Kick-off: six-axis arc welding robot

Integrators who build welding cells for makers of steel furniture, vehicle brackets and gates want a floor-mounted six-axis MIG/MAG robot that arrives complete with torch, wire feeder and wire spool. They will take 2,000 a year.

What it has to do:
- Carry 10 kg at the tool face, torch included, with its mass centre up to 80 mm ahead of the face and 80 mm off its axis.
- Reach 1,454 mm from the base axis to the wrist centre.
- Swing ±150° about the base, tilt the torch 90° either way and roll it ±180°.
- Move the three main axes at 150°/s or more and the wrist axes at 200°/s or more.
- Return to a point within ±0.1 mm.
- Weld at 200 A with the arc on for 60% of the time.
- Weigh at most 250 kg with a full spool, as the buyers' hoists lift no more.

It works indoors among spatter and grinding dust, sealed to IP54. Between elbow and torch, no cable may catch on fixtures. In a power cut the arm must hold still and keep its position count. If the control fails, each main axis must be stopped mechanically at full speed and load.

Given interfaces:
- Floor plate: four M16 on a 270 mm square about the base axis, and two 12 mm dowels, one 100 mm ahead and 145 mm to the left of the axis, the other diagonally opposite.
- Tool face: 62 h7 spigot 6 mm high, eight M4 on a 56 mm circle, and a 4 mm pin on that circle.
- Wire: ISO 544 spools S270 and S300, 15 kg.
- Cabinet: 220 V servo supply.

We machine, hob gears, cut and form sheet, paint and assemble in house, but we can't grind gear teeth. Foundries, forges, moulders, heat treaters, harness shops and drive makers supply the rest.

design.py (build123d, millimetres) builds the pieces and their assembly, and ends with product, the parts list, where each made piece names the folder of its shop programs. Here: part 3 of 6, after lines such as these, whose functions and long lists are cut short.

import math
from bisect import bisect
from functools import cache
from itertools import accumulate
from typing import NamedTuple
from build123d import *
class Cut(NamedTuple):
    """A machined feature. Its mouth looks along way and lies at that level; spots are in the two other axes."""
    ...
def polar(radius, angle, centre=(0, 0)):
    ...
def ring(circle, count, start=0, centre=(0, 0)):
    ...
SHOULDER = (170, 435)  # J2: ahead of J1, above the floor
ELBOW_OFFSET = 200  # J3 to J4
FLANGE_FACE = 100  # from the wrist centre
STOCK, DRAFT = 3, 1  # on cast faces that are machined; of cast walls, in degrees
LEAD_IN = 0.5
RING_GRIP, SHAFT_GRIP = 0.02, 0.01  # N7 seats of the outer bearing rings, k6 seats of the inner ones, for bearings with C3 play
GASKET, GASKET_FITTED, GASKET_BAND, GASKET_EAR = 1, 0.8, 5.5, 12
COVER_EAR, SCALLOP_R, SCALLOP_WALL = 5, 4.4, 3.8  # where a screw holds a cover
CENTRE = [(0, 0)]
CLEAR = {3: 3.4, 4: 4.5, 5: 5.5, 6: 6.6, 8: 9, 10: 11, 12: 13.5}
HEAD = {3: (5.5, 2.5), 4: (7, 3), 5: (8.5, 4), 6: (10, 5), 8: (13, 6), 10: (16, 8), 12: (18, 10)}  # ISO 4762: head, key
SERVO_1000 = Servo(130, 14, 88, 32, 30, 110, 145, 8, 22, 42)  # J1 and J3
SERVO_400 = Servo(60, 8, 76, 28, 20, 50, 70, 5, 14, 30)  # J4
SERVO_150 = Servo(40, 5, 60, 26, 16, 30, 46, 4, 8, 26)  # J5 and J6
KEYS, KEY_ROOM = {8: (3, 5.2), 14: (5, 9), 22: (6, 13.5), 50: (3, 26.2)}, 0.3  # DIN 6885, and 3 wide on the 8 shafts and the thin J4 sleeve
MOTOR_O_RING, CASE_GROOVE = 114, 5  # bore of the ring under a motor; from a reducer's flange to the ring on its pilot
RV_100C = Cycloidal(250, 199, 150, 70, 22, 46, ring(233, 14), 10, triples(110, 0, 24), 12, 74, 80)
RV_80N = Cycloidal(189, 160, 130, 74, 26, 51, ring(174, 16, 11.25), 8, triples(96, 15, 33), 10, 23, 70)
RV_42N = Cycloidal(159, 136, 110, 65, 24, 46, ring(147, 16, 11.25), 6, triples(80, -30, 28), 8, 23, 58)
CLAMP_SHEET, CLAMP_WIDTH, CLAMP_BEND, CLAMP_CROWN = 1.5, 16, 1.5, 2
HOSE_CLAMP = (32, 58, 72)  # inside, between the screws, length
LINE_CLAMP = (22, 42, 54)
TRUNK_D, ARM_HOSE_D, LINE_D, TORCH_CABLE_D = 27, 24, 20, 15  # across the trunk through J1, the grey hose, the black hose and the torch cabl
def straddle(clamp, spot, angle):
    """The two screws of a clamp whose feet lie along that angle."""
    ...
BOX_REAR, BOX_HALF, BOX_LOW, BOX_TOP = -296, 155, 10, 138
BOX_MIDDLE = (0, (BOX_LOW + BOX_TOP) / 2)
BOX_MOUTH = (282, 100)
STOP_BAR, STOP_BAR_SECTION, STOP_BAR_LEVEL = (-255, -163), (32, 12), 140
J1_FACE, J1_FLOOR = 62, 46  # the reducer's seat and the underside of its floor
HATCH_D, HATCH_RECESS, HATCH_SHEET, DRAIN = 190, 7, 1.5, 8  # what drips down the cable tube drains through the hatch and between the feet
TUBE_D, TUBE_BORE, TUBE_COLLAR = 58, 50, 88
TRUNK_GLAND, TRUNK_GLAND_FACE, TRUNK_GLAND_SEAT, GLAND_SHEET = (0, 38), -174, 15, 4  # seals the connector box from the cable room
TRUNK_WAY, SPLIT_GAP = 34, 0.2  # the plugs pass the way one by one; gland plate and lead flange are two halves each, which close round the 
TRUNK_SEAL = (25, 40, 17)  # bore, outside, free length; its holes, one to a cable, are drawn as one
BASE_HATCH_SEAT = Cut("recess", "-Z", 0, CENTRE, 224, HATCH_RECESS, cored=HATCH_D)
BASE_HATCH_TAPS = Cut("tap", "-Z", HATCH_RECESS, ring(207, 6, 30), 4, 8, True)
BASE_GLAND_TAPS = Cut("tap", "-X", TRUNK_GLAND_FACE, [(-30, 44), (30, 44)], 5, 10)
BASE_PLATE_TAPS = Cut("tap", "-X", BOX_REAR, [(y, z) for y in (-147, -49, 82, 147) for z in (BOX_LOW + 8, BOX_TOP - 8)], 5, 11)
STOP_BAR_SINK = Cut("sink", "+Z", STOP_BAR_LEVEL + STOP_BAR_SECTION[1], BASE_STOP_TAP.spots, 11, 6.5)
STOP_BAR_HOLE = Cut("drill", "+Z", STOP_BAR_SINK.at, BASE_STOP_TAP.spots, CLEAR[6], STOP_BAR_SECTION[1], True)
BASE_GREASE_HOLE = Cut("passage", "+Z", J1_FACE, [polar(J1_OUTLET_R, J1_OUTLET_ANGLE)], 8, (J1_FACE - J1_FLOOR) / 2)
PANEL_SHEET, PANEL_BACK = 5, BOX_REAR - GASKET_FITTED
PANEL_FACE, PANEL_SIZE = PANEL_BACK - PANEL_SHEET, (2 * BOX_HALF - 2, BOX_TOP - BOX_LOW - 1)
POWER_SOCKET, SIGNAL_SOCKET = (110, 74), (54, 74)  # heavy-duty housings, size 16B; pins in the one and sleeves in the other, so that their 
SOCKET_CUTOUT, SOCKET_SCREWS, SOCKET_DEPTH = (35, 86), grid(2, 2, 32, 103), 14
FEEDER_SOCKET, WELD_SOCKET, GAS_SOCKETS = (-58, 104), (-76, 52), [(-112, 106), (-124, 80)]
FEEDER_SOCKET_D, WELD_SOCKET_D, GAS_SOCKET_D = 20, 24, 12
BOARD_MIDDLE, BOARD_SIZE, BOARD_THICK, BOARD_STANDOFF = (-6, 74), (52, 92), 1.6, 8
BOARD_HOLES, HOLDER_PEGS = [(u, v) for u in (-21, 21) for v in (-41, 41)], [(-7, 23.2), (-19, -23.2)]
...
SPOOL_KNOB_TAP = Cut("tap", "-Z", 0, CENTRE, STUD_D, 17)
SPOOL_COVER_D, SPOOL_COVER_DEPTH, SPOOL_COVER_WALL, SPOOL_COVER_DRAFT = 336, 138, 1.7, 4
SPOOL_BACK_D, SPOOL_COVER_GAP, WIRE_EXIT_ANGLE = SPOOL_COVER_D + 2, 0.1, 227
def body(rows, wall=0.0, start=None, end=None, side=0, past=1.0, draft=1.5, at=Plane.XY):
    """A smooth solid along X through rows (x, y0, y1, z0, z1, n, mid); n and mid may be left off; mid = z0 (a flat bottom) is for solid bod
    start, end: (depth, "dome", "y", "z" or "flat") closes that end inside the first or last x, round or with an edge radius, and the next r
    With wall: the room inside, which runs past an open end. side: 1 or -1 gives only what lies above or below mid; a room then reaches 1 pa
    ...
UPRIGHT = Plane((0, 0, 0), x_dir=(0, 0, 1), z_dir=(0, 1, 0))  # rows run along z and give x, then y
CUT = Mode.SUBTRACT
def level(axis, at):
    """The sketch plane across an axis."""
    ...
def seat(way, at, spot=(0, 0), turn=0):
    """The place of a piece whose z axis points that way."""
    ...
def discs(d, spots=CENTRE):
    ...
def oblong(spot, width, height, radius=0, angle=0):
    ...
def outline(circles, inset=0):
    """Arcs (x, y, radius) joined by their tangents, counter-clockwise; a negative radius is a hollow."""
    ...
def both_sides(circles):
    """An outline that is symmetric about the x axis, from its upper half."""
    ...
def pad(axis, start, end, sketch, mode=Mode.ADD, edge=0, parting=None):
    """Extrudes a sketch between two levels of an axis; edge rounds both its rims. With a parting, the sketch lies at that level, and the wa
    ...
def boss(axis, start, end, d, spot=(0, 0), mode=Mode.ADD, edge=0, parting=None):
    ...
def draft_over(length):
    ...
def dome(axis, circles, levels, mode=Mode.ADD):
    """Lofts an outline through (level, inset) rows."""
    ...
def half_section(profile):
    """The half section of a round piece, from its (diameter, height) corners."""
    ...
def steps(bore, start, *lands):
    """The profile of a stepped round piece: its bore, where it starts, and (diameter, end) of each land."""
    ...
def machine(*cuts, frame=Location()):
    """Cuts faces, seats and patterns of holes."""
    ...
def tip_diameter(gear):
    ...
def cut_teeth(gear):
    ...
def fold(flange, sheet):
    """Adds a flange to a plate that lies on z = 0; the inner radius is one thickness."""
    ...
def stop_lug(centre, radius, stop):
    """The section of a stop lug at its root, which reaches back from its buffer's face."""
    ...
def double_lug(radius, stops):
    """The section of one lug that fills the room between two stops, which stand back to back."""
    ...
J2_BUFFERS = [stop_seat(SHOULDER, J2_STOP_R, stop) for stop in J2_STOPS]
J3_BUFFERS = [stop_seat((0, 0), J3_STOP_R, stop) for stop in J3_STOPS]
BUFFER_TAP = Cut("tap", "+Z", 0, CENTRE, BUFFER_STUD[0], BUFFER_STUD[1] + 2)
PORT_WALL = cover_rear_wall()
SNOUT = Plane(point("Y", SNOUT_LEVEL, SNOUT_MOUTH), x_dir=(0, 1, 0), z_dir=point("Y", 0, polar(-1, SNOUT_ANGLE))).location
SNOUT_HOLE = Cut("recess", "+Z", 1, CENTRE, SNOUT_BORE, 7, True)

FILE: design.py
@cache
def turret_casting():
    with BuildSketch() as above_rim:
        with BuildLine():
            ThreePointArc(*BOWL_RIM[1:])
            Polyline(BOWL_RIM[3], (290, BOWL_RIM[3][1]), (290, 420), (-200, 420), (-200, BOWL_RIM[0][1]), BOWL_RIM[1])
        make_face()
    with BuildPart() as casting:
        add(body(BOWL, draft=0, at=UPRIGHT))
        pad("Y", -200, -36, outline([(-240, 279, 5), (-14, 279, 5), (70, 316, -5), (290, 326, 5), (290, 420, 5), (-240, 420, 5)]), CUT)
        pad("Y", -40, 200, above_rim.sketch, CUT)
        with BuildPart(mode=CUT):  # the trough
            add(body(BOWL, TURRET_WALL, draft=0, at=UPRIGHT))
            pad("Z", 100, TURRET_FLOOR, oblong((0, 0), 600, 600), CUT)
            pad("Z", 313, 420, oblong((226, -234), 300, 400), CUT)
        pad("Z", TRAY_LOW, TRAY_TOP, outline(TRAY, -1), edge=3, parting=TRAY_LOW)  # cable tray
        pad("Z", TRAY_FLOOR, 330, outline(TRAY_ROOM, -1), CUT, parting=330)
        pad("X", -230, -140, outline(TRAY_RELIEF), CUT)
        pad("Z", TRAY_LOW, TRAY_FLOOR, oblong((-42, -140), 228, 72, 5))
        pad("Z", TRAY_LOW, LEDGE_TOP - 1, oblong((-36, -171), 218, 20, 3))  # ledge of the guard
        boss("Y", -TURRET_SIDE - STOCK, -106, 18, TURRET_POST_FACE.spots[0], parting=-106)
        pad("Z", TRAY_LOW, LEDGE_TOP, oblong(TURRET_CLAMP, 20, 76, 4), parting=TRAY_LOW)
        pad("Z", TRAY_LOW, LEDGE_TOP, oblong(TRUNK_CLAMP, 88, 20, 4), parting=TRAY_LOW)
        with BuildPart():  # shoulder bracket
            pad("Y", J2_SEAT + 1, J2_MOTOR_FACE - 2, outline(WEB), edge=8, parting=LUG_ROOT)
            pad("Y", J2_SEAT + 5, J2_MOTOR_FACE - 6, Face(Wire.make_polygon(WEB_FOOT)))
            pad("Y", J2_SEAT + 13, 40, outline(WEB_POCKET), CUT, edge=6, parting=40)
            boss("Y", J2_SEAT - STOCK, J2_MOTOR_FACE - 4, 194, SHOULDER)
            pad("Y", 0, J2_MOTOR_FACE + STOCK, oblong(SHOULDER, 134, 134, 10), parting=0)
        for stop in J2_STOPS:
            pad("Y", CARRIER_FACE, LUG_ROOT, stop_lug(SHOULDER, J2_STOP_R, stop), parting=LUG_ROOT)
            pad("Y", J2_SEAT + 3, -12, stop_lug(SHOULDER, J2_STOP_R - 14, stop), parting=LUG_ROOT)
        pad("Y", TURRET_J2_ZERO.at, TURRET_J2_ZERO.at + TURRET_J2_ZERO.depth, oblong(polar(J2_STOP_R - 5, J2_DOG, SHOULDER), 32, DOG_WIDTH, 3, J2_DOG), parting=LUG_ROOT)  # zero lug of J2
        pad("Z", SHOULDER[1] + 90, TURRET_J2_GREASE.at, outline([(*TURRET_J2_GREASE.spots[0], 11), (*TURRET_EYE_TAPS[-1].spots[0], 12.5)]), parting=SHOULDER[1] + 90)
        pad("Y", 140, TURRET_SIDE + STOCK, oblong(TURRET_SPOOL_PAD.spots[0], 166, 118, 10), parting=140)  # pad of the spool bracket
        pad("Z", TURRET_FLOOR - 5, J1_MOTOR_FACE + STOCK, oblong(J1_MOTOR, 133, 133, 10), parting=TURRET_FLOOR - 5)
        pad("Z", TURRET_FLOOR - 5, J1_MOTOR_FACE + STOCK, outline(GEAR_ROOM_ROOF), parting=TURRET_FLOOR - 5)
        pad("Z", J1_MOTOR_FACE + STOCK, 340, oblong(J1_MOTOR, 146, 146, 12), CUT, parting=340)
        pad("Z", *ZERO_TAB_LEVELS, oblong(*ZERO_TAB, 4), edge=2, parting=TRAY_LOW)  # zero lug of J1
        pad("Z", BOX_TOP + 4, 165, oblong(*J1_DOG, 3), parting=165)  # meets the stop bar
        boss("Z", J1_SEAT - STOCK, J1_SEAT + 26, SKIRT_D)  # skirt round the gears
        pad("Z", J1_SEAT + 26, GEAR_ROOM_TOP, outline(GEAR_ROOM_WALL))
        boss("Z", J1_SEAT + 20, J1_SEAT + 28, 74, J1_MOTOR)
        boss("Z", 100, GEAR_ROOM_TOP, TURRET_J1_PILOT.cored, mode=CUT)
        boss("Z", CENTRE_GEAR_LEVEL - 5, 200, TURRET_J1_SPIGOT.cored, J1_MOTOR, CUT)
        boss("Z", 100, 200, TURRET_TUBE_HOLE.cored, mode=CUT)
        boss("Y", -60, J2_SEAT + 28, TURRET_J2_PILOT.cored, SHOULDER, CUT)
        boss("Y", -60, 30, TURRET_J2_SPIGOT.cored, SHOULDER, CUT)
    return casting.part


TURRET_CLAMP_TAPS = Cut("tap", "+Z", LEDGE_TOP, straddle(HOSE_CLAMP, TRUNK_CLAMP, 0) + straddle(HOSE_CLAMP, TURRET_CLAMP, 90), 5, 10)


def make_turret():
    with BuildPart() as turret:
        add(turret_casting())
        machine(TURRET_SKIRT_FACE, TURRET_J1_PILOT, TURRET_J1_TAPS, TURRET_TUBE_HOLE, TURRET_SEAL_SEAT)
        machine(TURRET_DECK, TURRET_J1_SPIGOT, TURRET_J1_MOTOR_TAPS, TURRET_J1_GREASE, TURRET_CLAMP_TAPS)
        machine(TURRET_J2_FACE, TURRET_J2_PILOT, TURRET_J2_TAPS, TURRET_LEDGE_FACE, TURRET_POST_FACE, TURRET_GUARD_TAPS)
        machine(TURRET_J2_PAD, TURRET_J2_SPIGOT, TURRET_J2_MOTOR_TAPS, TURRET_J2_GREASE, TURRET_SPOOL_PAD, TURRET_SPOOL_TAPS)
        machine(TURRET_DRAINS, TURRET_TROUGH_DRAINS, TURRET_TIE_FACE, TURRET_TIE_HOLE, TURRET_EARTH_TAP, *TURRET_FIXTURE_HOLES)
        machine(TURRET_J1_ZERO, TURRET_J2_ZERO, *TURRET_EYE_TAPS)
        for place in J2_BUFFERS:
            machine(BUFFER_TAP, frame=place)
    return turret.part


@cache
def arm_windows():
    with BuildPart() as windows:
        for window in ARM_WINDOWS:
            dome("Y", window, ARM_WINDOW_LEVELS)
        for spot, d in HUB_DISCS:
            add(seat("-Y", HUB_FLOOR, spot) * Solid.make_cone(d / 2, d / 2 - 1, HUB_FLOOR - HUB_FACE), mode=CUT)
    return windows.part


@cache
def arm_hollow():
    """The tunnel that the harness runs through, with the window at each hub."""
    with BuildPart() as tunnel:
        add(body(ARM_ROWS[1:-1], ARM_WALL, at=UPRIGHT))
        pad("Z", *ARM_TUNNEL, oblong((0, -130), 300, 200), Mode.INTERSECT)
        for floor in ARM_FLOOR_PADS:
            pad("Y", HUB_FLOOR + 1, ARM_INNER, oblong(*floor, 4), CUT)
        add(arm_windows())
    return tunnel.part


@cache
def arm_skin():
    with BuildPart() as skin:
        add(body(ARM_ROWS, at=UPRIGHT, **ARM_ENDS))
        for spot in ARM_LINE_CLAMPS:
            extrude(level("Y", ARM_OUTER + 12) * oblong(spot, 59, 21, 4), amount=13 + STOCK, taper=2)
        for spot, d in (((0, 0), RV_80N.carrier + 30), (ARM_TOP, RV_42N.carrier + 20)):  # hubs
            dome("Y", [(spot[0], spot[1] + side * 0.5, d / 2) for side in (-1, 1)], [(ARM_INNER - 7, 0), (ARM_SEAT_LEVEL - 2, 1), (ARM_SEAT_LEVEL, 3)])
        for dog, top in ((oblong(*J2_DOG_FOOT, 10, J2_DOG), J2_DOG_STEP), (oblong(*ARM_J2_ZERO.spots, *J2_DOG_SIZE, 4, J2_DOG), ARM_J2_ZERO.at),
                         *[(oblong(polar(J3_STOP_R - 1.5, angle, ARM_TOP), 27, DOG_WIDTH, 4, angle), ARM_J3_ZERO.at) for angle in J3_DOGS]):  # stop dogs
            extrude(level("Y", ARM_INNER - 4) * dog, amount=ARM_INNER - 4 - top, taper=1.5)
    return skin.part


@cache
def lower_arm_casting():
    with BuildPart() as casting:
        add(arm_skin())
        add(arm_hollow(), mode=CUT)
    return casting.part


def make_lower_arm():
    with BuildPart() as arm:
        add(lower_arm_casting())
        machine(ARM_J2_SEAT, ARM_J2_HOLES, ARM_J2_SINKS, ARM_J2_ZERO)
        machine(ARM_J3_SEAT, ARM_J3_HOLES, ARM_J3_SINKS, ARM_J3_ZERO)
        machine(ARM_GREASE_SINKS, ARM_GREASE, ARM_HOSE_TAPS, ARM_LINE_PADS, ARM_LINE_TAPS)
    return arm.part


def snout_plan(narrowing=0):
    """The lobe of the cable cover that the hose enters; it flares from its mouth to its root."""
    length, (mouth, root) = SNOUT_SIZE[0], (width / 2 - 8 - narrowing for width in SNOUT_SIZE[1:])
    corners = [(8, -mouth), (length, -root), (length, root), (8, mouth)]
    return [(*polar(v, SNOUT_ANGLE + 90, polar(u, SNOUT_ANGLE, SNOUT_MOUTH)), 8) for u, v in corners]


def snout(rows):
    """Lofts the lobe, which arches over the hose."""
    add(Solid.make_loft([(level("Y", at) * outline(snout_plan(narrowing), inset)).outer_wire() for at, inset, narrowing in rows], ruled=True))


@cache
def elbow_casting():
    with BuildPart() as casting:
        add(body(NECK, at=UPRIGHT))
        boss("X", BULKHEAD_FRONT - 2, BARREL_FRONT, BARREL_D, J4_AXIS, edge=2)
        pad("X", BULKHEAD_REAR - STOCK, BULKHEAD_FRONT + STOCK, outline(BELT_CASE))
        pad("Y", PLINTH - STOCK, -10, outline(CABLE_COVER_PLAN, -1), parting=LUG_ROOT)
        pad("Y", PLINTH - STOCK, LUG_ROOT, outline(snout_plan(), -1), parting=LUG_ROOT)
        for spot in ACCESSORY_PADS:
            pad("Z", 250, ACCESSORY_LEVEL, oblong(spot, 30, 70, 6), edge=2, parting=250)
        boss("Y", J3_SEAT + 1, -8, ELBOW_HUB_D + 1, edge=3, parting=LUG_ROOT)
        boss("Y", J3_SEAT - STOCK, -20, RV_42N.outside + 1)
        pad("Y", -44, J3_MOTOR_FACE - 1, outline([(60, 76, 10), (-48, 77, 10), (-62, 56, 10), (-62, -62, 10), (60, -62, 10)]), edge=3, parting=LUG_ROOT)
        pad("Y", -10, J3_MOTOR_FACE + STOCK, oblong((0, 0), 133, 133, 10), parting=-10)
        pad("X", ELBOW_REAR - STOCK, -60, oblong(ELBOW_REAR_FACE.spots[0], 48, 88, 5), parting=-60)
        boss("Y", 10, ELBOW_EXIT_FACE, LEAD_FLANGE_D + 4, ELBOW_EXIT, edge=1, parting=10)
        boss("Z", ELBOW_J3_GREASE.at, -66, 22, ELBOW_J3_GREASE.spots[0])
        pad("Y", CARRIER_FACE, -10, double_lug(J3_STOP_R, J3_STOPS), parting=LUG_ROOT)
        pad("Y", J3_SEAT + 2, -10, double_lug(J3_STOP_R - 12, J3_STOPS), parting=LUG_ROOT)
        pad("Y", J3_SEAT + 3, 0, outline(LUG_RIB), parting=LUG_ROOT)
        pad("Z", RIB_TOP - 12, RIB_TOP, outline(MOTOR_RIB), edge=2)
        pad("Y", ELBOW_J3_ZERO.at, LUG_ROOT, oblong((0, 5 - J3_STOP_R), DOG_WIDTH, 32, 3), parting=LUG_ROOT)  # zero lug of J3
        pad("Y", J3_MOTOR_FACE + STOCK, 60, oblong((0, 0), 142, 142, 10), CUT)
        add(body(NECK_ROOM, at=UPRIGHT), mode=CUT)
        pad("Y", PLINTH - 5, -20, outline([(176, 128, 12), (126, 128, 12), (130, 116, 12), (168, 120, 12)], -1), CUT, parting=PLINTH - 5)
        boss("Y", -10, ELBOW_EXIT_FACE - 8, 32, ELBOW_EXIT, CUT)
        pad("Y", PLINTH - 5, -28, oblong((146, ELBOW_OFFSET), 82, 44, 8), CUT, parting=PLINTH - 5)  # way of the wrist wires
        boss("Y", -60, J3_SEAT + 23, ELBOW_J3_PILOT.cored, mode=CUT)
        boss("Y", -60, 20, ELBOW_J3_SPIGOT.cored, mode=CUT)
        boss("X", J4_SEAT - J4_BODY_DEPTH - 3, 270, ELBOW_J4_SEAT.cored, J4_AXIS, CUT)
        boss("X", BARREL_FLOOR, 270, BARREL_ROOM, J4_AXIS, CUT)
        boss("X", 80, 120, ELBOW_BEARING_SEAT.cored, J4_AXIS, CUT)
        boss("X", 80, 120, 32, J4_MOTOR, CUT)  # way of the J4 motor's shaft
    return casting.part

def make_elbow_housing():
    with BuildPart() as housing:
        add(elbow_casting())
        machine(ELBOW_J3_FACE, ELBOW_J3_PILOT, ELBOW_J3_TAPS, ELBOW_PLINTH_FACE, ELBOW_SNOUT_FACE, ELBOW_COVER_TAPS, ELBOW_EARTH_TAP)
        machine(ELBOW_J3_PAD, ELBOW_J3_SPIGOT, ELBOW_J3_MOTOR_TAPS, ELBOW_EXIT_HOLE, ELBOW_EXIT_TAPS, ELBOW_J3_GREASE)
        machine(ELBOW_J4_MOUTH, ELBOW_J4_SEAT, ELBOW_J4_TAPS, ELBOW_J4_PAD)
        machine(ELBOW_BULKHEAD_FACE, ELBOW_BEARING_SEAT, ELBOW_PLATE_TAPS, ELBOW_WIRE_HOLE, ELBOW_BELT_COVER_TAPS)
        machine(ELBOW_REAR_FACE, ELBOW_BRACKET_TAPS, ELBOW_FIXTURE_HOLES, ELBOW_ACCESSORY_TAPS, ELBOW_J3_ZERO, ELBOW_J4_ZERO)
        for place in J3_BUFFERS:
            machine(BUFFER_TAP, frame=place)
    return housing.part


def with_stock(levels):
    """A cover's rows, with its joint face drawn out by the machining stock."""
    (at, inset), (following, next_inset) = levels[:2]
    share = STOCK / abs(following - at)
    return [(at - share * (following - at), inset - share * (next_inset - inset)), *levels[1:]]


def scallops(way, plan, levels, spots, wall=0.0):
    """Cuts the drafted notches that a cover's screws sit in; with a wall, keeps them out of its hollow."""
    rim, side = outline(plan).outer_wire(), int(f"{way[0]}1")
    heights = (-STOCK - 2 if wall else COVER_EAR, abs(levels[-1][0] - levels[0][0]) + 1)
    for spot in spots:
        outward = (rim.distance_to_with_closest_points(spot)[1] - Vector(spot)).normalized()
        notch = [(*spot, SCALLOP_R), (spot[0] + 14 * outward.X, spot[1] + 14 * outward.Y, SCALLOP_R + 3)]
        dome(way, notch, [(levels[0][0] + side * height, (COVER_EAR - height) / 30 - wall) for height in heights], CUT)


CABLE_COVER_FACE = Cut("face", "+Y", PLINTH + STOCK, [(154, 172)], (168, 194), STOCK)
CABLE_COVER_HOLES = Cut("drill", "+Y", PLINTH, ELBOW_COVER_TAPS.spots, CLEAR[4], COVER_EAR, True)


@cache
def cable_cover_casting():
    with BuildPart() as casting:
        dome("Y", CABLE_COVER_PLAN, with_stock(CABLE_COVER))
        snout(SNOUT_LOBE)
        scallops("-Y", CABLE_COVER_PLAN, CABLE_COVER, ELBOW_COVER_TAPS.spots)
        with BuildPart(mode=CUT):
            dome("Y", CABLE_COVER_PLAN, CABLE_COVER_ROOM)
            snout(SNOUT_ROOM)
            scallops("-Y", CABLE_COVER_PLAN, CABLE_COVER, ELBOW_COVER_TAPS.spots, SCALLOP_WALL)
    return casting.part


def make_cable_cover():
    with BuildPart() as cover:
        add(cable_cover_casting())
        machine(CABLE_COVER_FACE, CABLE_COVER_HOLES)
        machine(SNOUT_HOLE, frame=SNOUT)
        machine(*COVER_PORTS, frame=PORT_WALL)
    return cover.part


BELT_COVER_FACE = Cut("face", "+X", BULKHEAD_REAR + STOCK, ELBOW_BULKHEAD_FACE.spots, ELBOW_BULKHEAD_FACE.d, STOCK)
BELT_COVER_HOLES = Cut("drill", "+X", BULKHEAD_REAR, ELBOW_BELT_COVER_TAPS.spots, CLEAR[4], COVER_EAR, True)
BELT_COVER_SEAT = Cut("recess", "-X", BELT_COVER[-1][0], [J4_AXIS], TORCH_GROMMET[1], BELT_COVER_ROOM[-1][0] - BELT_COVER[-1][0], True)


@cache
def belt_cover_casting():
    with BuildPart() as casting:
        dome("X", BELT_CASE, with_stock(BELT_COVER))
        scallops("-X", BELT_CASE, BELT_COVER, ELBOW_BELT_COVER_TAPS.spots)
        with BuildPart(mode=CUT):
            dome("X", BELT_CASE, BELT_COVER_ROOM)
            scallops("-X", BELT_CASE, BELT_COVER, ELBOW_BELT_COVER_TAPS.spots, SCALLOP_WALL)
    return casting.part


def make_belt_cover():
    with BuildPart() as cover:
        add(belt_cover_casting())
        machine(BELT_COVER_FACE, BELT_COVER_HOLES, BELT_COVER_SEAT)
    return cover.part


@cache
def forearm_casting():
    half = FOREARM_HALF + STOCK
    channel = [(side * (CHANNEL_HALF - 8 + draft_over(down)), CHANNEL_TOP - 8 - down, 8) for side, down in ((1, 104), (1, 0), (-1, 0), (-1, 104))]
    with BuildPart() as casting:
        pad("Y", -70, 70, outline(FOREARM_ROOT, -draft_over(FOREARM_HALF)), parting=0)
        boss("X", J4_OUTPUT, 400, 156, mode=Mode.INTERSECT)
        pad("Y", -half, half, outline(FOREARM_SIDE, -draft_over(FOREARM_HALF)), parting=0)
        pad("Y", -half, half, outline(NOSE_EAR, -draft_over(FOREARM_HALF)), parting=0)
        boss("X", FOREARM_ROOT_SEAT.at, ROOT_FRONT - 2, BARREL_D - 6)
        pad("Z", -100, 120, outline(both_sides(FORK_GAP)), CUT)
        pad("X", ROOT_FRONT, 500, outline(channel), CUT)  # channel of the torch cable
        with BuildPart():  # lead chamber, and the bell mouth that the torch cable bends over
            boss("X", ROOT_FRONT - 1, BELL_FRONT, LEAD_CHAMBER + 2 * LEAD_CHAMBER_WALL, edge=2)
            with BuildSketch(Plane.XY):
                with Locations((TORCH_TUBE_FRONT, 0)):
                    Rectangle(BELL_R, BELL_THROAT / 2 + BELL_R, align=Align.MIN)
                with Locations((TORCH_TUBE_FRONT, BELL_THROAT / 2 + BELL_R)):
                    Circle(BELL_R, mode=CUT)
            revolve(axis=Axis.X, mode=CUT)
        pad("Y", 8 - WRIST_MOTOR_FACE, WRIST_MOTOR_FACE - 8, outline(MOTOR_ROOM), CUT)
        with BuildPart(mode=CUT):  # belt wells
            for side in (-1, 1):
                pad("Y", side * FOREARM_RECESS, side * 100, outline(FOREARM_SIDE, FOREARM_RIM - 0.4), edge=2, parting=side * 100)
            boss("Y", -110, 110, 98, NOSE, CUT)
        for spot in (J5_MOTOR, J6_MOTOR):
            pad("Y", -100, 100, oblong(spot, 47, 43, 3), CUT)
        boss("Y", J5_BOSS, FORK_HALF + 4, 92, NOSE, edge=3)
        for side in (-1, 1):  # lugs for accessories
            boss("Z", 70, 90, 16, (458, side * 60))
            boss("Z", -21, 0, 14, (470, side * 60))
        boss("Y", 0, 100, FOREARM_J5_SEAT.cored, NOSE, CUT)
        boss("Y", -100, 0, FOREARM_BEARING_SEAT.cored, NOSE, CUT)
        boss("X", 250, TORCH_TUBE_NOSE, LEAD_CHAMBER, mode=CUT)
        boss("X", 250, TORCH_TUBE_FRONT, BELL_THROAT, mode=CUT)
        pad("X", LINER_FRONT, TORCH_TUBE_NOSE, oblong((0, LEAD_CHAMBER / 2), LEAD_WINDOW, 14, 4), CUT)
    return casting.part


def make_forearm():
    with BuildPart() as forearm:
        add(forearm_casting())
        machine(*FOREARM_FACES, *FOREARM_COVER_TAPS, *FOREARM_PLATE_SEATS, *FOREARM_PLATE_TAPS)
        machine(FOREARM_J5_RECESS, FOREARM_J5_SEAT, FOREARM_J5_TAPS, FOREARM_BEARING_SEAT, FOREARM_KEEPER_TAPS, FOREARM_TRUNNION_WAY)
        machine(FOREARM_ROOT_SEAT, FOREARM_LINER_SEAT, FOREARM_THROAT, FOREARM_CABLE_WAY, FOREARM_ROOT_HOLES)
        machine(FOREARM_ACCESS, FOREARM_TIE_HOLE, FOREARM_J4_ZERO, FOREARM_J5_ZERO)
    return forearm.part


def forearm_cover_cuts(side):
    """Joint face and screw holes of the cover on that side."""
    inward = "-Y" if side > 0 else "+Y"
    return FOREARM_FACES[0]._replace(way=inward, at=side * (FOREARM_HALF - STOCK)), Cut("drill", inward, side * FOREARM_HALF, COVER_SCREWS, CLEAR[4], COVER_EAR, True)


@cache
def forearm_cover_casting(side):
    with BuildPart() as casting:
        dome("Y", FOREARM_SIDE, with_stock(FOREARM_COVER))
        scallops("+Y", FOREARM_SIDE, FOREARM_COVER, COVER_SCREWS)
        with BuildPart(mode=CUT):
            dome("Y", FOREARM_SIDE, FOREARM_COVER_ROOM)
            scallops("+Y", FOREARM_SIDE, FOREARM_COVER, COVER_SCREWS, SCALLOP_WALL)
        if side < 0:
            mirror(about=Plane.XZ, mode=Mode.REPLACE)
    return casting.part


def make_left_forearm_cover():
    with BuildPart() as cover:
        add(forearm_cover_casting(1))
        machine(*forearm_cover_cuts(1))
    return cover.part


def make_right_forearm_cover():
    with BuildPart() as cover:
        add(forearm_cover_casting(-1))
        machine(*forearm_cover_cuts(-1))
    return cover.part


@cache
def wrist_casting():
    with BuildPart() as casting:
        boss("X", RING_REAR, RING_FRONT, RING_D, edge=3, parting=RING_FRONT)
        for spot in RING_FLUTES:
            boss("X", RING_REAR - 1, FLUTE_END, FLUTE_D, spot, CUT, parting=RING_REAR - 1)
        pad("Y", GEAR_CHEEK - STOCK, -CHEEK_INNER, outline(CHEEK), edge=3, parting=-CHEEK_INNER)
        pad("Y", CHEEK_INNER, WRIST_OUTPUT_SEAT.at, outline(CHEEK), edge=3, parting=CHEEK_INNER)
        boss("Z", 30, WRIST_GREASE.at, 20, WRIST_GREASE.spots[0], parting=30)
        boss("X", 62, 100, WRIST_BEARING_SEAT.cored + 2, mode=CUT, parting=100)
        boss("X", 36, 100, WRIST_THROAT.cored, mode=CUT)
        boss("X", 38, RING_REAR, 54, mode=CUT)
        boss("Y", -80, 0, WRIST_CHAMBER.cored, mode=CUT)
        boss("X", -50, CARTRIDGE_COLLAR - STOCK, WRIST_CAP_SEAT.cored, CARTRIDGE_AXIS, CUT)
    return casting.part


def make_wrist_housing():
    with BuildPart() as housing:
        add(wrist_casting())
        machine(WRIST_RETAINER_RECESS, WRIST_RETAINER_O_RING, WRIST_BEARING_SEAT, WRIST_GEAR_ROOM, WRIST_SEAL_SEAT, WRIST_THROAT, WRIST_GREASE_WAY, WRIST_RETAINER_TAPS)
        machine(WRIST_CAP_FACE, WRIST_CAP_SEAT, WRIST_MITRE_WAY, WRIST_CARTRIDGE_SEAT, WRIST_PINION_ROOM)
        machine(WRIST_CHEEK_FACE, WRIST_O_RING, WRIST_CHAMBER, WRIST_TAIL_SEAT, WRIST_TRUNNION_TAPS, WRIST_J5_ZERO)
        machine(WRIST_OUTPUT_SINK, WRIST_OUTPUT_SEAT, WRIST_OUTPUT_HOLES, WRIST_OUTLET_FACE, WRIST_OUTLET)
        machine(WRIST_GREASE, WRIST_MESH_SINKS, WRIST_MESH_TAPS, WRIST_J6_ZERO, WRIST_SWIVEL_TAPS)
    return housing.part


# ================================================================ turned and milled pieces
def turned(profile):
    with BuildPart() as piece:
        revolve(half_section(profile), Axis.Z)
    return piece.part


def keyway(bore, start, end):
    width, top = KEYS[bore]
    pad("Z", start, end, oblong(((top + KEY_ROOM) / 2, 0), top + KEY_ROOM, width), CUT)


def stop_bar_blank():
    with BuildPart() as bar:
        pad("X", *STOP_BAR, oblong((0, STOP_BAR_LEVEL + STOP_BAR_SECTION[1] / 2), *STOP_BAR_SECTION))
    return bar.part


def make_stop_bar():
    with BuildPart() as bar:
        add(stop_bar_blank())
        machine(STOP_BAR_SINK, STOP_BAR_HOLE)
    return bar.part


def grooved(profile, groove):
    """A turned tube with a groove, which is (floor diameter, from, to), in its bore or its outside, whichever is nearer."""
    (floor, start, end), sizes = groove, [d for d, _ in profile]
    inner, outer = (0, floor) if 2 * floor < min(sizes) + max(sizes) else (floor, max(sizes) + 1)
    with BuildPart() as tube:
        revolve(half_section(profile), Axis.Z)
        revolve(half_section(steps(inner, start, (outer, end))), Axis.Z, mode=CUT)
    return tube.part


def make_cable_tube():
    return grooved(CABLE_TUBE, TUBE_GROOVE)


def make_tube_liner():
    with BuildPart() as liner:
        revolve(half_section(TUBE_LINER), Axis.Z)
        fillet(liner.faces().sort_by(Axis.Z)[-1].inner_wires()[0].edges(), TUBE_LINER_LIP)
    return liner.part


CENTRE_GEAR_BLANK = [(CENTRE_GEAR_BORE + 1, 0), (tip_diameter(CENTRE_GEAR), 0), (tip_diameter(CENTRE_GEAR), CENTRE_GEAR.end), (CENTRE_GEAR_BORE, CENTRE_GEAR.end), (CENTRE_GEAR_BORE, 0.5)]
J1_PINION_BLANK = steps(SERVO_1000.shaft, 0, (tip_diameter(J1_PINION), J1_PINION.end), (J1_PINION_HUB, J1_PINION_LENGTH))
RING_GEAR_REAR = WRIST_THROAT.at - SEAL_LEAD_IN[1]
RING_GEAR_BLANK = [(WRIST_BORE, RING_GEAR_REAR), (REAR_SEAL[0] - SEAL_LEAD_IN[0], RING_GEAR_REAR),
                   *steps(WRIST_BORE, WRIST_THROAT.at, (REAR_SEAL[0], RING_GEAR.start), (tip_diameter(RING_GEAR), RING_GEAR.end), (68, J6_BEARING_REAR), (J6_BEARING[0] - 0.03, RING_GEAR_FRONT))[1:]]
PINION_SHAFT_BLANK = [(0, 11.5), (7, 11.5), (SHAFT_BEARING[0], 12), (SHAFT_BEARING[0], MITRE_BEARING), (SHAFT_BEARING[0] + SHAFT_GRIP, MITRE_BEARING), (SHAFT_BEARING[0] + SHAFT_GRIP, PINION_SHOULDER),
                      (9.6, PINION_SHOULDER), (NEEDLE_BEARING[0], PINION_SHOULDER + 0.8), (NEEDLE_BEARING[0], J6_PINION.start), (tip_diameter(J6_PINION), J6_PINION.start), (tip_diameter(J6_PINION), J6_PINION.end), (0, J6_PINION.end)]


def make_centre_gear():
    with BuildPart() as gear:
        revolve(half_section(CENTRE_GEAR_BLANK), Axis.Z)
        machine(CENTRE_GEAR_SINKS, CENTRE_GEAR_HOLES)
        cut_teeth(CENTRE_GEAR)
    return gear.part


def make_j1_pinion():
    with BuildPart() as pinion:
        revolve(half_section(J1_PINION_BLANK), Axis.Z)
        keyway(SERVO_1000.shaft, 0, J1_PINION_LENGTH)
        machine(J1_PINION_TAP)
        cut_teeth(J1_PINION)
    return pinion.part


def make_ring_gear():
    with BuildPart() as gear:
        revolve(half_section(RING_GEAR_BLANK), Axis.Z)
        machine(RING_GEAR_TAPS)
        cut_teeth(RING_GEAR)
    return gear.part


def make_pinion_shaft():
    with BuildPart() as shaft:
        revolve(half_section(PINION_SHAFT_BLANK), Axis.Z)
        machine(PINION_KEYSEAT)
        cut_teeth(J6_PINION)
    return shaft.part


def make_cross_shaft():
    with BuildPart() as shaft:
        revolve(half_section(CROSS_SHAFT), Axis.Z)
        machine(CROSS_KEYSEATS)
    return shaft.part


def make_pinion_cartridge():
    with BuildPart() as cartridge:
        revolve(half_section(CARTRIDGE), Axis.Z)
        boss("Z", *CIRCLIP_GROOVE[1:], CIRCLIP_GROOVE[0], mode=CUT)
        machine(CARTRIDGE_FLAT)
        pad("Z", CARTRIDGE_COLLAR, CARTRIDGE_NOSE, sketch_of(discs(CARTRIDGE_D + 2), discs(CARTRIDGE_D - 0.01, [(0, ECCENTRIC)])), CUT)
    return cartridge.part


def make_bearing_cap():
    with BuildPart() as cap:
        revolve(half_section(BEARING_CAP), Axis.Z)
        revolve(half_section(steps(*CAP_GROOVE[:2], (CHAMBER_D, CAP_GROOVE[2]))), Axis.Z, mode=CUT)
        machine(CAP_BEARING_SEAT, CAP_RELIEF)
    return cap.part


def make_mitre_spacer():
    return turned(MITRE_SPACER)


def make_input_sleeve():
    with BuildPart() as sleeve:
        revolve(half_section(SLEEVE), Axis.Z)
        machine(SLEEVE_HOLES, SLEEVE_KEYSEAT)
    return sleeve.part


def make_liner():
    return turned(LINER)

def make_liner_collar():
    return turned(LINER_COLLAR)


TORCH_TUBE_GROOVE = (TORCH_GROMMET[0] + 0.2, BELT_COVER_SEAT.at - GASKET_FITTED - 3, BELT_COVER_SEAT.at - GASKET_FITTED + BELT_COVER_SEAT.depth + 2)  # the grommet seals and holds the tube here


def make_torch_tube():
    return grooved(TORCH_TUBE, TORCH_TUBE_GROOVE)


def make_trunnion():
    with BuildPart() as trunnion:
        revolve(half_section(TRUNNION), Axis.Z)
        machine(TRUNNION_SINKS, TRUNNION_HOLES, TRUNNION_JACKS)
    return trunnion.part


def make_tool_flange():
    with BuildPart() as flange:
        revolve(half_section(TOOL_FLANGE), Axis.Z)
        machine(FLANGE_TAPS, FLANGE_PIN, FLANGE_SINKS, FLANGE_HOLES)
    return flange.part


def make_bearing_retainer():
    with BuildPart() as retainer:
        revolve(half_section(RETAINER), Axis.Z)
        machine(RETAINER_SINKS, RETAINER_HOLES)
    return retainer.part


def make_clocking_pin():
    return turned(CLOCKING_PIN)


MOUNT_MIDDLE = sum(MOUNT_CLAMP) / 2
MOUNT_FACE = Cut("face", "-X", MOUNT_REAR - STOCK, CENTRE, (MOUNT_D + 4, MOUNT_D + 4), STOCK)
MOUNT_THROAT = Cut("recess", "-X", FLANGE_FACE, CENTRE, 32, MOUNT_FRONT - FLANGE_FACE, True, cored=26)
MOUNT_CLAMP_BORE = Cut("seat", "+X", MOUNT_CLAMP[1], CENTRE, TORCH_SEAT_D, MOUNT_CLAMP[1] - MOUNT_CLAMP[0], True, cored=20)
MOUNT_SLIT = Cut("face", "+Z", 30, [(MOUNT_MIDDLE, 0)], (26, 3), 17.6)
MOUNT_CLAMP_HOLE = Cut("drill", "-Y", -MOUNT_HALF, [(MOUNT_MIDDLE, 21)], CLEAR[6], MOUNT_HALF - 1.5, True)
MOUNT_CLAMP_FACE = Cut("sink", "-Y", -MOUNT_HALF, MOUNT_CLAMP_HOLE.spots, 11, 1.5)  # spot face under the clamp screw
MOUNT_CLAMP_TAP = Cut("tap", "+Y", MOUNT_HALF, MOUNT_CLAMP_HOLE.spots, 6, MOUNT_HALF - 1.5, True)
MOUNT_TORCH_PIN = Cut("ream", "+Y", 20, [(MOUNT_MIDDLE, 0)], TORCH_PIN[0] - 0.02, 7.5, True)


@cache
def torch_mount_casting():
    with BuildSketch() as side:
        Polygon(*MOUNT_SIDE, align=None)
        fillet(side.vertices().filter_by(lambda v: v.X > MOUNT_FRONT + 1), 3)
    with BuildPart() as casting:
        boss("X", MOUNT_FACE.at, MOUNT_FRONT, MOUNT_D, edge=1.5)
        pad("X", MOUNT_REAR + MOUNT_PIN_HOLE.depth, MOUNT_FRONT, oblong((0, MOUNT_TOP + 20), 100, 40), CUT)
        pad("Y", -MOUNT_HALF, MOUNT_HALF, side.sketch, parting=0)
        boss("X", MOUNT_CLAMP[0] + 1, MOUNT_CLAMP[1] - 1, 40)
        boss("X", MOUNT_FACE.at, MOUNT_FRONT, MOUNT_THROAT.cored, mode=CUT)
        boss("X", *MOUNT_CLAMP, MOUNT_CLAMP_BORE.cored, mode=CUT)
    return casting.part


def make_torch_mount():
    with BuildPart() as mount:
        add(torch_mount_casting())
        machine(MOUNT_FACE, MOUNT_SEAT, MOUNT_THROAT, MOUNT_HOLES, MOUNT_PIN_HOLE)
        machine(MOUNT_CLAMP_BORE, MOUNT_SLIT, MOUNT_CLAMP_FACE, MOUNT_CLAMP_HOLE, MOUNT_CLAMP_TAP, MOUNT_TORCH_PIN)
    return mount.part


def make_spool_spindle():
    length, thickness, top = HUB_RIB
    with BuildPart() as spindle:
        revolve(half_section(SPINDLE), Axis.Z)
        rims = spindle.edges().filter_by(GeomType.CIRCLE).filter_by(lambda rim: 2 * rim.radius < SPINDLE_CIRCLE and round(rim.arc_center.Z) not in (0, SPINDLE_SHOULDER))
        fillet(rims, HUB_FILLET)
        pad("Z", JOURNAL_END, BOLT_SEAT + HUB_WALL, hexagon(HUB_NOSE), parting=JOURNAL_END)
        fillet(spindle.faces().filter_by(Plane.XY).sort_by(Axis.Z)[-2].inner_wires()[0].edges(), HUB_FILLET)
        pad("Z", JOURNAL_END - HUB_WALL, BOLT_SEAT, hexagon(BOLT_HEAD[0] + NOSE_PLAY), CUT, parting=JOURNAL_END - HUB_WALL)
        boss("Z", BOLT_SEAT, BOLT_SEAT + HUB_WALL, STUD_D + NOSE_PLAY, mode=CUT)
        for angle, spot in zip(SPINDLE_ANGLES, SPINDLE_HOLES.spots):
            for middle in ring(SPINDLE_NUT[0] + NOSE_PLAY + thickness, 2, angle + 90, polar(-1.5, angle, spot)):
                pad("Z", HUB_WALL, top, oblong(middle, length, thickness, angle=angle), parting=HUB_WALL)
        machine(SPINDLE_HOLES)
    return spindle.part


def make_drag_bush():
    floor = DRAG_CUP - HUB_WALL
    with BuildPart() as bush:
        revolve(half_section(DRAG_BUSH), Axis.Z)
        fillet(bush.faces().sort_by(Axis.Z)[-1].inner_wires()[0].edges(), HUB_WALL)
        roots = bush.edges().filter_by(GeomType.CIRCLE).filter_by(lambda rim: DRAG_CUP_D <= round(2 * rim.radius) <= JOURNAL_D and round(rim.arc_center.Z, 2) in (DRAG_CUP, DRAG_WASHER))
        fillet(roots, HUB_FILLET)
        pad("Z", DRAG_SKIRT, floor, hexagon(HUB_NOSE + NOSE_PLAY + 2 * DRAG_SKIRT_WALL), parting=floor)
        pad("Z", DRAG_SKIRT, floor, hexagon(HUB_NOSE + NOSE_PLAY), CUT, parting=DRAG_SKIRT)
        fillet(bush.edges(Select.LAST).filter_by(GeomType.CIRCLE, reverse=True).group_by(Axis.Z)[-1], HUB_FILLET)
    return bush.part


def make_drag_spring():
    return turned(steps(DRAG_SPRING["outer"] - 2 * DRAG_SPRING["wire"], 0, (DRAG_SPRING["outer"], DRAG_SPRING["fitted_length"])))


def make_spool_nut():
    return turned(SPOOL_NUT)


def make_spool_knob():
    with BuildPart() as knob:
        revolve(half_section(SPOOL_KNOB), Axis.Z)
        machine(SPOOL_KNOB_TAP)
    return knob.part


# ================================================================ sheet pieces
def sketch_of(shape, *holes):
    """A blank with its holes."""
    with BuildSketch() as blank:
        add(shape)
        for hole in holes:
            add(hole, mode=CUT)
    return blank.sketch


def connector_plate_blank():
    return sketch_of(oblong(BOX_MIDDLE, *PANEL_SIZE, 4), discs(CLEAR[5], BASE_PLATE_TAPS.spots), oblong(BOARD_MIDDLE, *LID_OPENING, 2),
                     *[oblong(spot, *SOCKET_CUTOUT, 2) for spot in (POWER_SOCKET, SIGNAL_SOCKET)],
                     discs(FEEDER_SOCKET_D + 0.4, [FEEDER_SOCKET]), discs(WELD_SOCKET_D + 0.4, [WELD_SOCKET]), discs(GAS_SOCKET_D + 0.4, GAS_SOCKETS))


def make_connector_plate():
    with BuildPart() as plate:
        pad("X", PANEL_FACE, PANEL_BACK, connector_plate_blank())
        machine(PANEL_SOCKET_TAPS, PANEL_LID_TAPS)
    return plate.part


def battery_lid_blank():
    return sketch_of(oblong(BOARD_MIDDLE, *LID_SIZE, 4), discs(CLEAR[4], PANEL_LID_TAPS.spots))


def make_battery_lid():
    with BuildPart() as lid:
        pad("X", LID_BACK - LID_SHEET, LID_BACK, battery_lid_blank())
        machine(LID_BOARD_TAPS)
    return lid.part


def hatch_blank():
    return sketch_of(discs(BASE_HATCH_SEAT.d - 2), discs(CLEAR[4], BASE_HATCH_TAPS.spots), discs(DRAIN, ring(HATCH_D - 30, 2, 90)))


def make_base_hatch():
    with BuildPart() as hatch:
        extrude(hatch_blank(), amount=HATCH_SHEET)
    return hatch.part


def other_half():
    """What is left off a plate that is split along y."""
    return oblong((-100, 0), 200 + SPLIT_GAP, 200)


def gland_plate_blank():
    left, right = BASE_GLAND_TAPS.spots
    plan = [(*TRUNK_GLAND, TRUNK_SEAL[1] / 2), (*right, 7), (0, TRUNK_GLAND[1] + 3, TRUNK_SEAL[1] / 2), (*left, 7)]
    return sketch_of(outline(plan), discs(TRUNK_D + 2, [TRUNK_GLAND]), discs(CLEAR[5], [right]), other_half())


def make_gland_plate():
    with BuildPart() as plate:
        extrude(gland_plate_blank(), amount=GLAND_SHEET)
    return plate.part


def guard_blank():
    return sketch_of(outline(GUARD), discs(CLEAR[5], TURRET_GUARD_TAPS.spots), discs(GUARD_EXIT_D, [GUARD_EXIT]), oblong(polar(20, 90, GUARD_EXIT), GUARD_SLOT, 40))


def make_cable_guard():
    with BuildPart() as guard:
        extrude(guard_blank(), amount=GUARD_SHEET)
    return guard.part


def lead_flange_blank():
    return sketch_of(discs(LEAD_FLANGE_D), discs(MOTOR_GROMMET[1] - 1), discs(CLEAR[4], ring(LEAD_FLANGE_CIRCLE, 4, 45)), other_half())


def make_lead_flange():
    with BuildPart() as flange:
        extrude(lead_flange_blank(), amount=LEAD_FLANGE_SHEET)
    return flange.part


def tension_slots(spots, screw, travel):
    """The slots that a motor's plate slides on until its belt is taut."""
    with BuildSketch() as slots:
        with Locations(*spots):
            SlotCenterToCenter(travel, CLEAR[screw])
    return slots.sketch


def j4_motor_plate_blank():
    return sketch_of(outline(J4_PLATE), discs(SERVO_400.spigot + 0.3), tension_slots(J4_PLATE_SLOTS, 5, 4))


def make_j4_motor_plate():
    with BuildPart() as plate:
        extrude(j4_motor_plate_blank(), amount=J4_PLATE_SHEET)
        machine(J4_PLATE_TAPS)
    return plate.part


def motor_plate_blank():
    return sketch_of(oblong((0, 0), *MOTOR_PLATE, 9), discs(SERVO_150.spigot + 0.3), tension_slots(MOTOR_PLATE_SLOTS, 4, 5))


def make_motor_plate():
    with BuildPart() as plate:
        extrude(motor_plate_blank(), amount=MOTOR_PLATE_SHEET)
        machine(MOTOR_PLATE_TAPS)
    return plate.part


def feeder_bracket_blank():
    with BuildSketch() as blank:
        with BuildLine():
            ThreePointArc(*FEEDER_BRACKET[:3])
            Polyline(*FEEDER_BRACKET[2:], FEEDER_BRACKET[0])
        make_face()
        fillet([blank.vertices().sort_by_distance((*corner, 0))[0] for corner in FEEDER_BRACKET[5:7]], FEEDER_NOTCH_R)
    return blank.sketch


def make_feeder_bracket():
    with BuildPart() as bracket:
        extrude(feeder_bracket_blank(), amount=FEEDER_SHEET)
        for flange in FEEDER_FLANGES:
            fold(flange, FEEDER_SHEET)
    return bracket.part


def spool_bracket_blank():
    with BuildSketch() as plate:
        Polygon(*SPOOL_BRACKET, align=None)
        fillet(plate.vertices().group_by(Axis.X)[-1], SPOOL_BRACKET_CORNER)
    return sketch_of(plate.sketch, discs(CLEAR[10], TURRET_SPOOL_TAPS.spots), discs(CLEAR[8], SPOOL_HOLES))


def make_spool_bracket():
    with BuildPart() as bracket:
        extrude(spool_bracket_blank(), amount=SPOOL_SHEET)
        fold(SPOOL_FLANGES[0], SPOOL_SHEET)
    return bracket.part


def spool_back_blank():
    return sketch_of(discs(SPOOL_BACK_D, [SPOOL]), discs(CLEAR[8], SPOOL_HOLES))


def make_spool_back():
    with BuildPart() as back:
        extrude(spool_back_blank(), amount=SPOOL_BACK_SHEET)
    return back.part


def spool_cover_form(wall=0.0, below=0.0):
    """The drafted drum inside the spool cover, or with wall its outside."""
    radius, depth, slope = SPOOL_COVER_D / 2 - SPOOL_COVER_WALL + wall, SPOOL_COVER_DEPTH + wall, math.tan(math.radians(SPOOL_COVER_DRAFT))
    with BuildPart() as drum:
        revolve(half_section([(0, -below), (2 * (radius + below * slope), -below), (2 * (radius - depth * slope), depth), (0, depth)]), Axis.Z)
        fillet(drum.edges().filter_by(GeomType.CIRCLE).sort_by(Axis.Z)[-1], 14 + wall)
    return drum.part


SPOOL_COVER_HOLE = Cut("drill", "+Z", SPOOL_COVER_DEPTH + SPOOL_COVER_WALL, CENTRE, CLEAR[STUD_D], 3, True)
WIRE_EXIT = Cut("drill", "+X", SPOOL_COVER_D / 2, [(0, GUIDE[1] - SPINDLE_FACE)], 25, 10, True)


def make_spool_cover():
    with BuildPart() as cover:
        add(spool_cover_form(SPOOL_COVER_WALL))
        add(spool_cover_form(below=1), mode=CUT)
        split(bisect_by=Plane.XY.offset(SPOOL_COVER_GAP))
        machine(SPOOL_COVER_HOLE)
        machine(WIRE_EXIT, frame=Rot(0, 0, WIRE_EXIT_ANGLE))
    return cover.part


def saddle(clamp, screw):
    """A saddle clamp; its feet lie along x on z = 0, and the hose runs along y."""
    hose, _, length = clamp
    sheet, crown = CLAMP_SHEET, (hose - CLAMP_CROWN) / 2
    with BuildPart() as strap:
        with BuildSketch(Plane.XZ) as section_:
            Polygon((0, hose), (hose / 2, hose), (hose / 2, 0), (length / 2, 0), (length / 2, sheet), (hose / 2 + sheet, sheet),
                    (hose / 2 + sheet, hose + sheet), (0, hose + sheet), align=None)
            for corner, radius in (((hose / 2, hose), crown), ((hose / 2 + sheet, hose + sheet), crown + sheet), ((hose / 2, 0), CLAMP_BEND + sheet), ((hose / 2 + sheet, sheet), CLAMP_BEND)):
                fillet(section_.vertices().sort_by_distance(corner)[0], radius)
            mirror(about=Plane.YZ)
        extrude(amount=CLAMP_WIDTH / 2, both=True)
        with Locations(*straddle(clamp, (0, 0), 0)):
            Hole(CLEAR[screw] / 2)
    return strap.part


def make_hose_clamp():
    return saddle(HOSE_CLAMP, 5)


def make_line_clamp():
    return saddle(LINE_CLAMP, 4)


def make_battery_board():
    with BuildPart() as board:
        extrude(sketch_of(oblong((0, 0), *BOARD_SIZE), discs(3.2, BOARD_HOLES), discs(2.6, HOLDER_PEGS)), amount=BOARD_THICK)
    return board.part


# ================================================================ gaskets, drawn before they are squeezed
def gasket(blank):
    with BuildPart() as sheet:
        extrude(blank, amount=GASKET)
    return sheet.part


def cover_gasket_blank(screws, *plans):
    """A band along a cover's rim, which passes inside each screw."""
    with BuildSketch() as band:
        add([outline(plan) for plan in plans])
        for plan in plans:
            add(sketch_of(outline(plan, GASKET_BAND), discs(GASKET_EAR, screws)), mode=CUT)
        add(discs(CLEAR[4], screws), mode=CUT)
    return band.sketch


def make_forearm_gasket():
    return gasket(cover_gasket_blank(COVER_SCREWS, FOREARM_SIDE))


def make_cable_cover_gasket():
    return gasket(cover_gasket_blank(ELBOW_COVER_TAPS.spots, CABLE_COVER_PLAN, snout_plan()))


def make_belt_cover_gasket():
    return gasket(cover_gasket_blank(ELBOW_BELT_COVER_TAPS.spots, BELT_CASE))


def make_panel_gasket():
    return gasket(sketch_of(oblong(BOX_MIDDLE, *PANEL_SIZE, 4), oblong(BOX_MIDDLE, *BOX_MOUTH, 8), discs(CLEAR[5], BASE_PLATE_TAPS.spots)))


def make_lid_gasket():
    return gasket(sketch_of(battery_lid_blank(), oblong(BOARD_MIDDLE, *LID_OPENING, 2)))


# ================================================================ bought drives
def o_ring_groove(bore, face, way):
    """For a cord of 2, squeezed by a fifth."""
    revolve(half_section(steps(bore - 0.7, face, (bore + 4.7, face + 1.6 * way))), Axis.Z, mode=CUT)


def rotor_d(servo):
    return 0.45 * servo.frame


def servo_sockets(servo):
    """Mouth and way out of the power socket, then of the encoder socket."""
    back = servo.stator + servo.brake + servo.encoder
    if servo is SERVO_150:
        return [((0, side * 8, -back), (0, 0, -1)) for side in (1, -1)]
    return [((-servo.frame / 2 - 12, 0, 22 - servo.stator), (-1, 0, 0)), ((-0.32 * servo.frame - 14, 0, servo.encoder / 2 - back), (-1, 0, 0))]


def servo_barrel(servo):
    corner = servo.circle / math.sqrt(8) + servo.screw
    return sketch_of(oblong((0, 0), servo.frame, servo.frame), *[oblong(spot, 4.4 * servo.screw, 4.4 * servo.screw, servo.screw) for spot in ring(corner * math.sqrt(8), 4, 45)])


def make_servo_stator(servo):
    with BuildPart() as stator:
        pad("Z", -servo.flange, 0, sketch_of(oblong((0, 0), servo.frame, servo.frame, servo.frame / 14), discs(CLEAR[servo.screw], ring(servo.circle, 4, 45))))
        boss("Z", 0, min(4.5, servo.frame / 16), servo.spigot - 0.02)
        pad("Z", -servo.stator, -servo.flange, servo_barrel(servo))
        if servo.frame > 100:
            ribs = [(across, side * servo.frame / 2)[::swap] for across in (-30, -18, 18, 30) for side in (-1, 1) for swap in (-1, 1)]
            pad("Z", -servo.stator + 4, -servo.flange - 4, discs(6, ribs), CUT)
            o_ring_groove(MOTOR_O_RING, 0, -1)
        if servo is not SERVO_150:
            (x, y, z), _ = servo_sockets(servo)[0]
            boss("X", x, -servo.frame / 4, 18, (y, z))
            pad("X", x + 9, -servo.frame / 4, oblong((y, z), 26, 26, 3))
        boss("Z", -servo.stator, -servo.flange, rotor_d(servo) + 1, mode=CUT)
        Hole(servo.shaft / 2 + 0.05)
    return stator.part


def make_servo_brake(servo):
    back = -servo.stator - servo.brake
    with BuildPart() as brake:
        pad("Z", back + servo.brake / 3, -servo.stator, servo_barrel(servo))
        boss("Z", back, back + servo.brake / 2, 0.88 * servo.frame, edge=servo.frame / 30)
        boss("Z", back + 9, back + 14, 0.6 * servo.frame + 1, mode=CUT)  # room of the brake disc
        boss("Z", back, -servo.stator, servo.shaft + 0.1, mode=CUT)
        if servo.frame > 100:  # ears and screw heads of the end cover
            ears = ring(0.86 * servo.frame, 4, 45)
            pad("Z", back, -servo.stator, discs(14, ears))
            pad("Z", back - 5, back, discs(HEAD[5][0], ears))
            for spot in ears:
                pad("Z", back - 5, back - 2, Pos(*spot) * hexagon(HEAD[5][1]), CUT)
    return brake.part


def make_servo_encoder(servo):
    front = -servo.stator - servo.brake
    with BuildPart() as encoder:
        boss("Z", front - servo.encoder, front, max(0.64 * servo.frame, 34))
        fillet(encoder.edges().sort_by(Axis.Z)[0], servo.frame / 30)
        if servo is not SERVO_150:
            (x, y, z), _ = servo_sockets(servo)[1]
            boss("X", x, 0, 13, (y, z))
        boss("Z", front - 8, front, servo.shaft + 2, mode=CUT)
    return encoder.part


def make_servo_rotor(servo):
    back = -servo.stator - servo.brake
    with BuildPart() as rotor:
        revolve(half_section(steps(0, back - 6, (servo.shaft, back + 9.5), (0.6 * servo.frame, back + 13.5), (servo.shaft, 0.3 - servo.stator),
                                   (rotor_d(servo), -servo.flange - 0.3), (servo.shaft, servo.reach))), Axis.Z)
        chamfer(rotor.edges().sort_by(Axis.Z)[-1], LEAD_IN)
        width, top = KEYS[servo.shaft]
        pad("Z", 8 if servo is SERVO_150 else 13, servo.reach - 2, oblong((top / 2, 0), top, width - 0.03))
        if servo.frame > 100:
            machine(DRAW_BOLT_TAP)
    return rotor.part


DRAW_BOLT_TAP = Cut("tap", "+Z", SERVO_1000.reach, CENTRE, 6, 16, True)


def carrier_taps(rv):
    return Cut("tap", "-Z", 0, [(x, -y) for x, y in rv.carrier_spots], rv.carrier_screw, 24, True)


def make_cycloidal_case(rv):
    with BuildPart() as case:
        revolve(half_section(steps(rv.carrier + 0.2, 8, (rv.pilot - 1, rv.flange_from), (rv.outside, rv.flange_to), (rv.pilot - 0.03, rv.flange_to + 16))), Axis.Z)
        boss("Z", 19.9, 50.1, rv.carrier + 15, mode=CUT)  # main bearings and pin ring
        revolve(half_section(steps(rv.pilot - 3.2, rv.flange_to + CASE_GROOVE - 1.35, (rv.pilot, rv.flange_to + CASE_GROOVE + 1.35))), Axis.Z, mode=CUT)
        with Locations(*rv.case_spots):
            Hole(CLEAR[rv.case_screw] / 2)
    return case.part


def make_cycloidal_carrier(rv):
    with BuildPart() as carrier:
        revolve(half_section(steps(rv.bore, 0, (rv.carrier - 0.03, 20), (rv.carrier + 14, 50), (rv.carrier - 0.03, rv.length))), Axis.Z)
        machine(carrier_taps(rv))
        o_ring_groove(rv.o_ring, 0, 1)
    return carrier.part


def make_j1_carrier():
    with BuildPart() as carrier:
        add(make_cycloidal_carrier(RV_100C))
        boss("Z", J1_INPUT_BEARING[0] - 0.05, J1_INPUT_BEARING[1] + 0.05, J1_INPUT_BEARING[2] + 0.1, mode=CUT)
        boss("Z", 0, RV_100C.length, BASE_GREASE_HOLE.d, *BASE_GREASE_HOLE.spots, CUT)  # the grease's way through the bearings of a crankshaft
    return carrier.part


def make_j1_reducer_input():
    with BuildPart() as sleeve:
        revolve(half_section(steps(TUBE_D + 4, J1_FACE + J1_INPUT_BEARING[0], (J1_INPUT_BEARING[2], J1_FACE + J1_INPUT_BEARING[1]), (RV_100C.bore - 0.1, J1_FACE + RV_100C.length + 0.2),
                                   (98, CENTRE_GEAR_LEVEL), (CENTRE_GEAR_BORE - 0.03, CENTRE_GEAR_LEVEL + 12))), Axis.Z)
        machine(J1_INPUT_TAPS)
    return sleeve.part


INPUT_GEAR_END = -81


def make_input_gear(motor_face):
    """The reducer's input gear, in its motor's coordinates."""
    with BuildPart() as gear:
        revolve(half_section(steps(CLEAR[6], 12, (36, motor_face + 20), (32, SERVO_1000.reach + 6), (22.9, motor_face - INPUT_GEAR_END))), Axis.Z)
        boss("Z", 0, SERVO_1000.reach, SERVO_1000.shaft + 0.02, mode=CUT)
        keyway(SERVO_1000.shaft, 0, SERVO_1000.reach)
    return gear.part
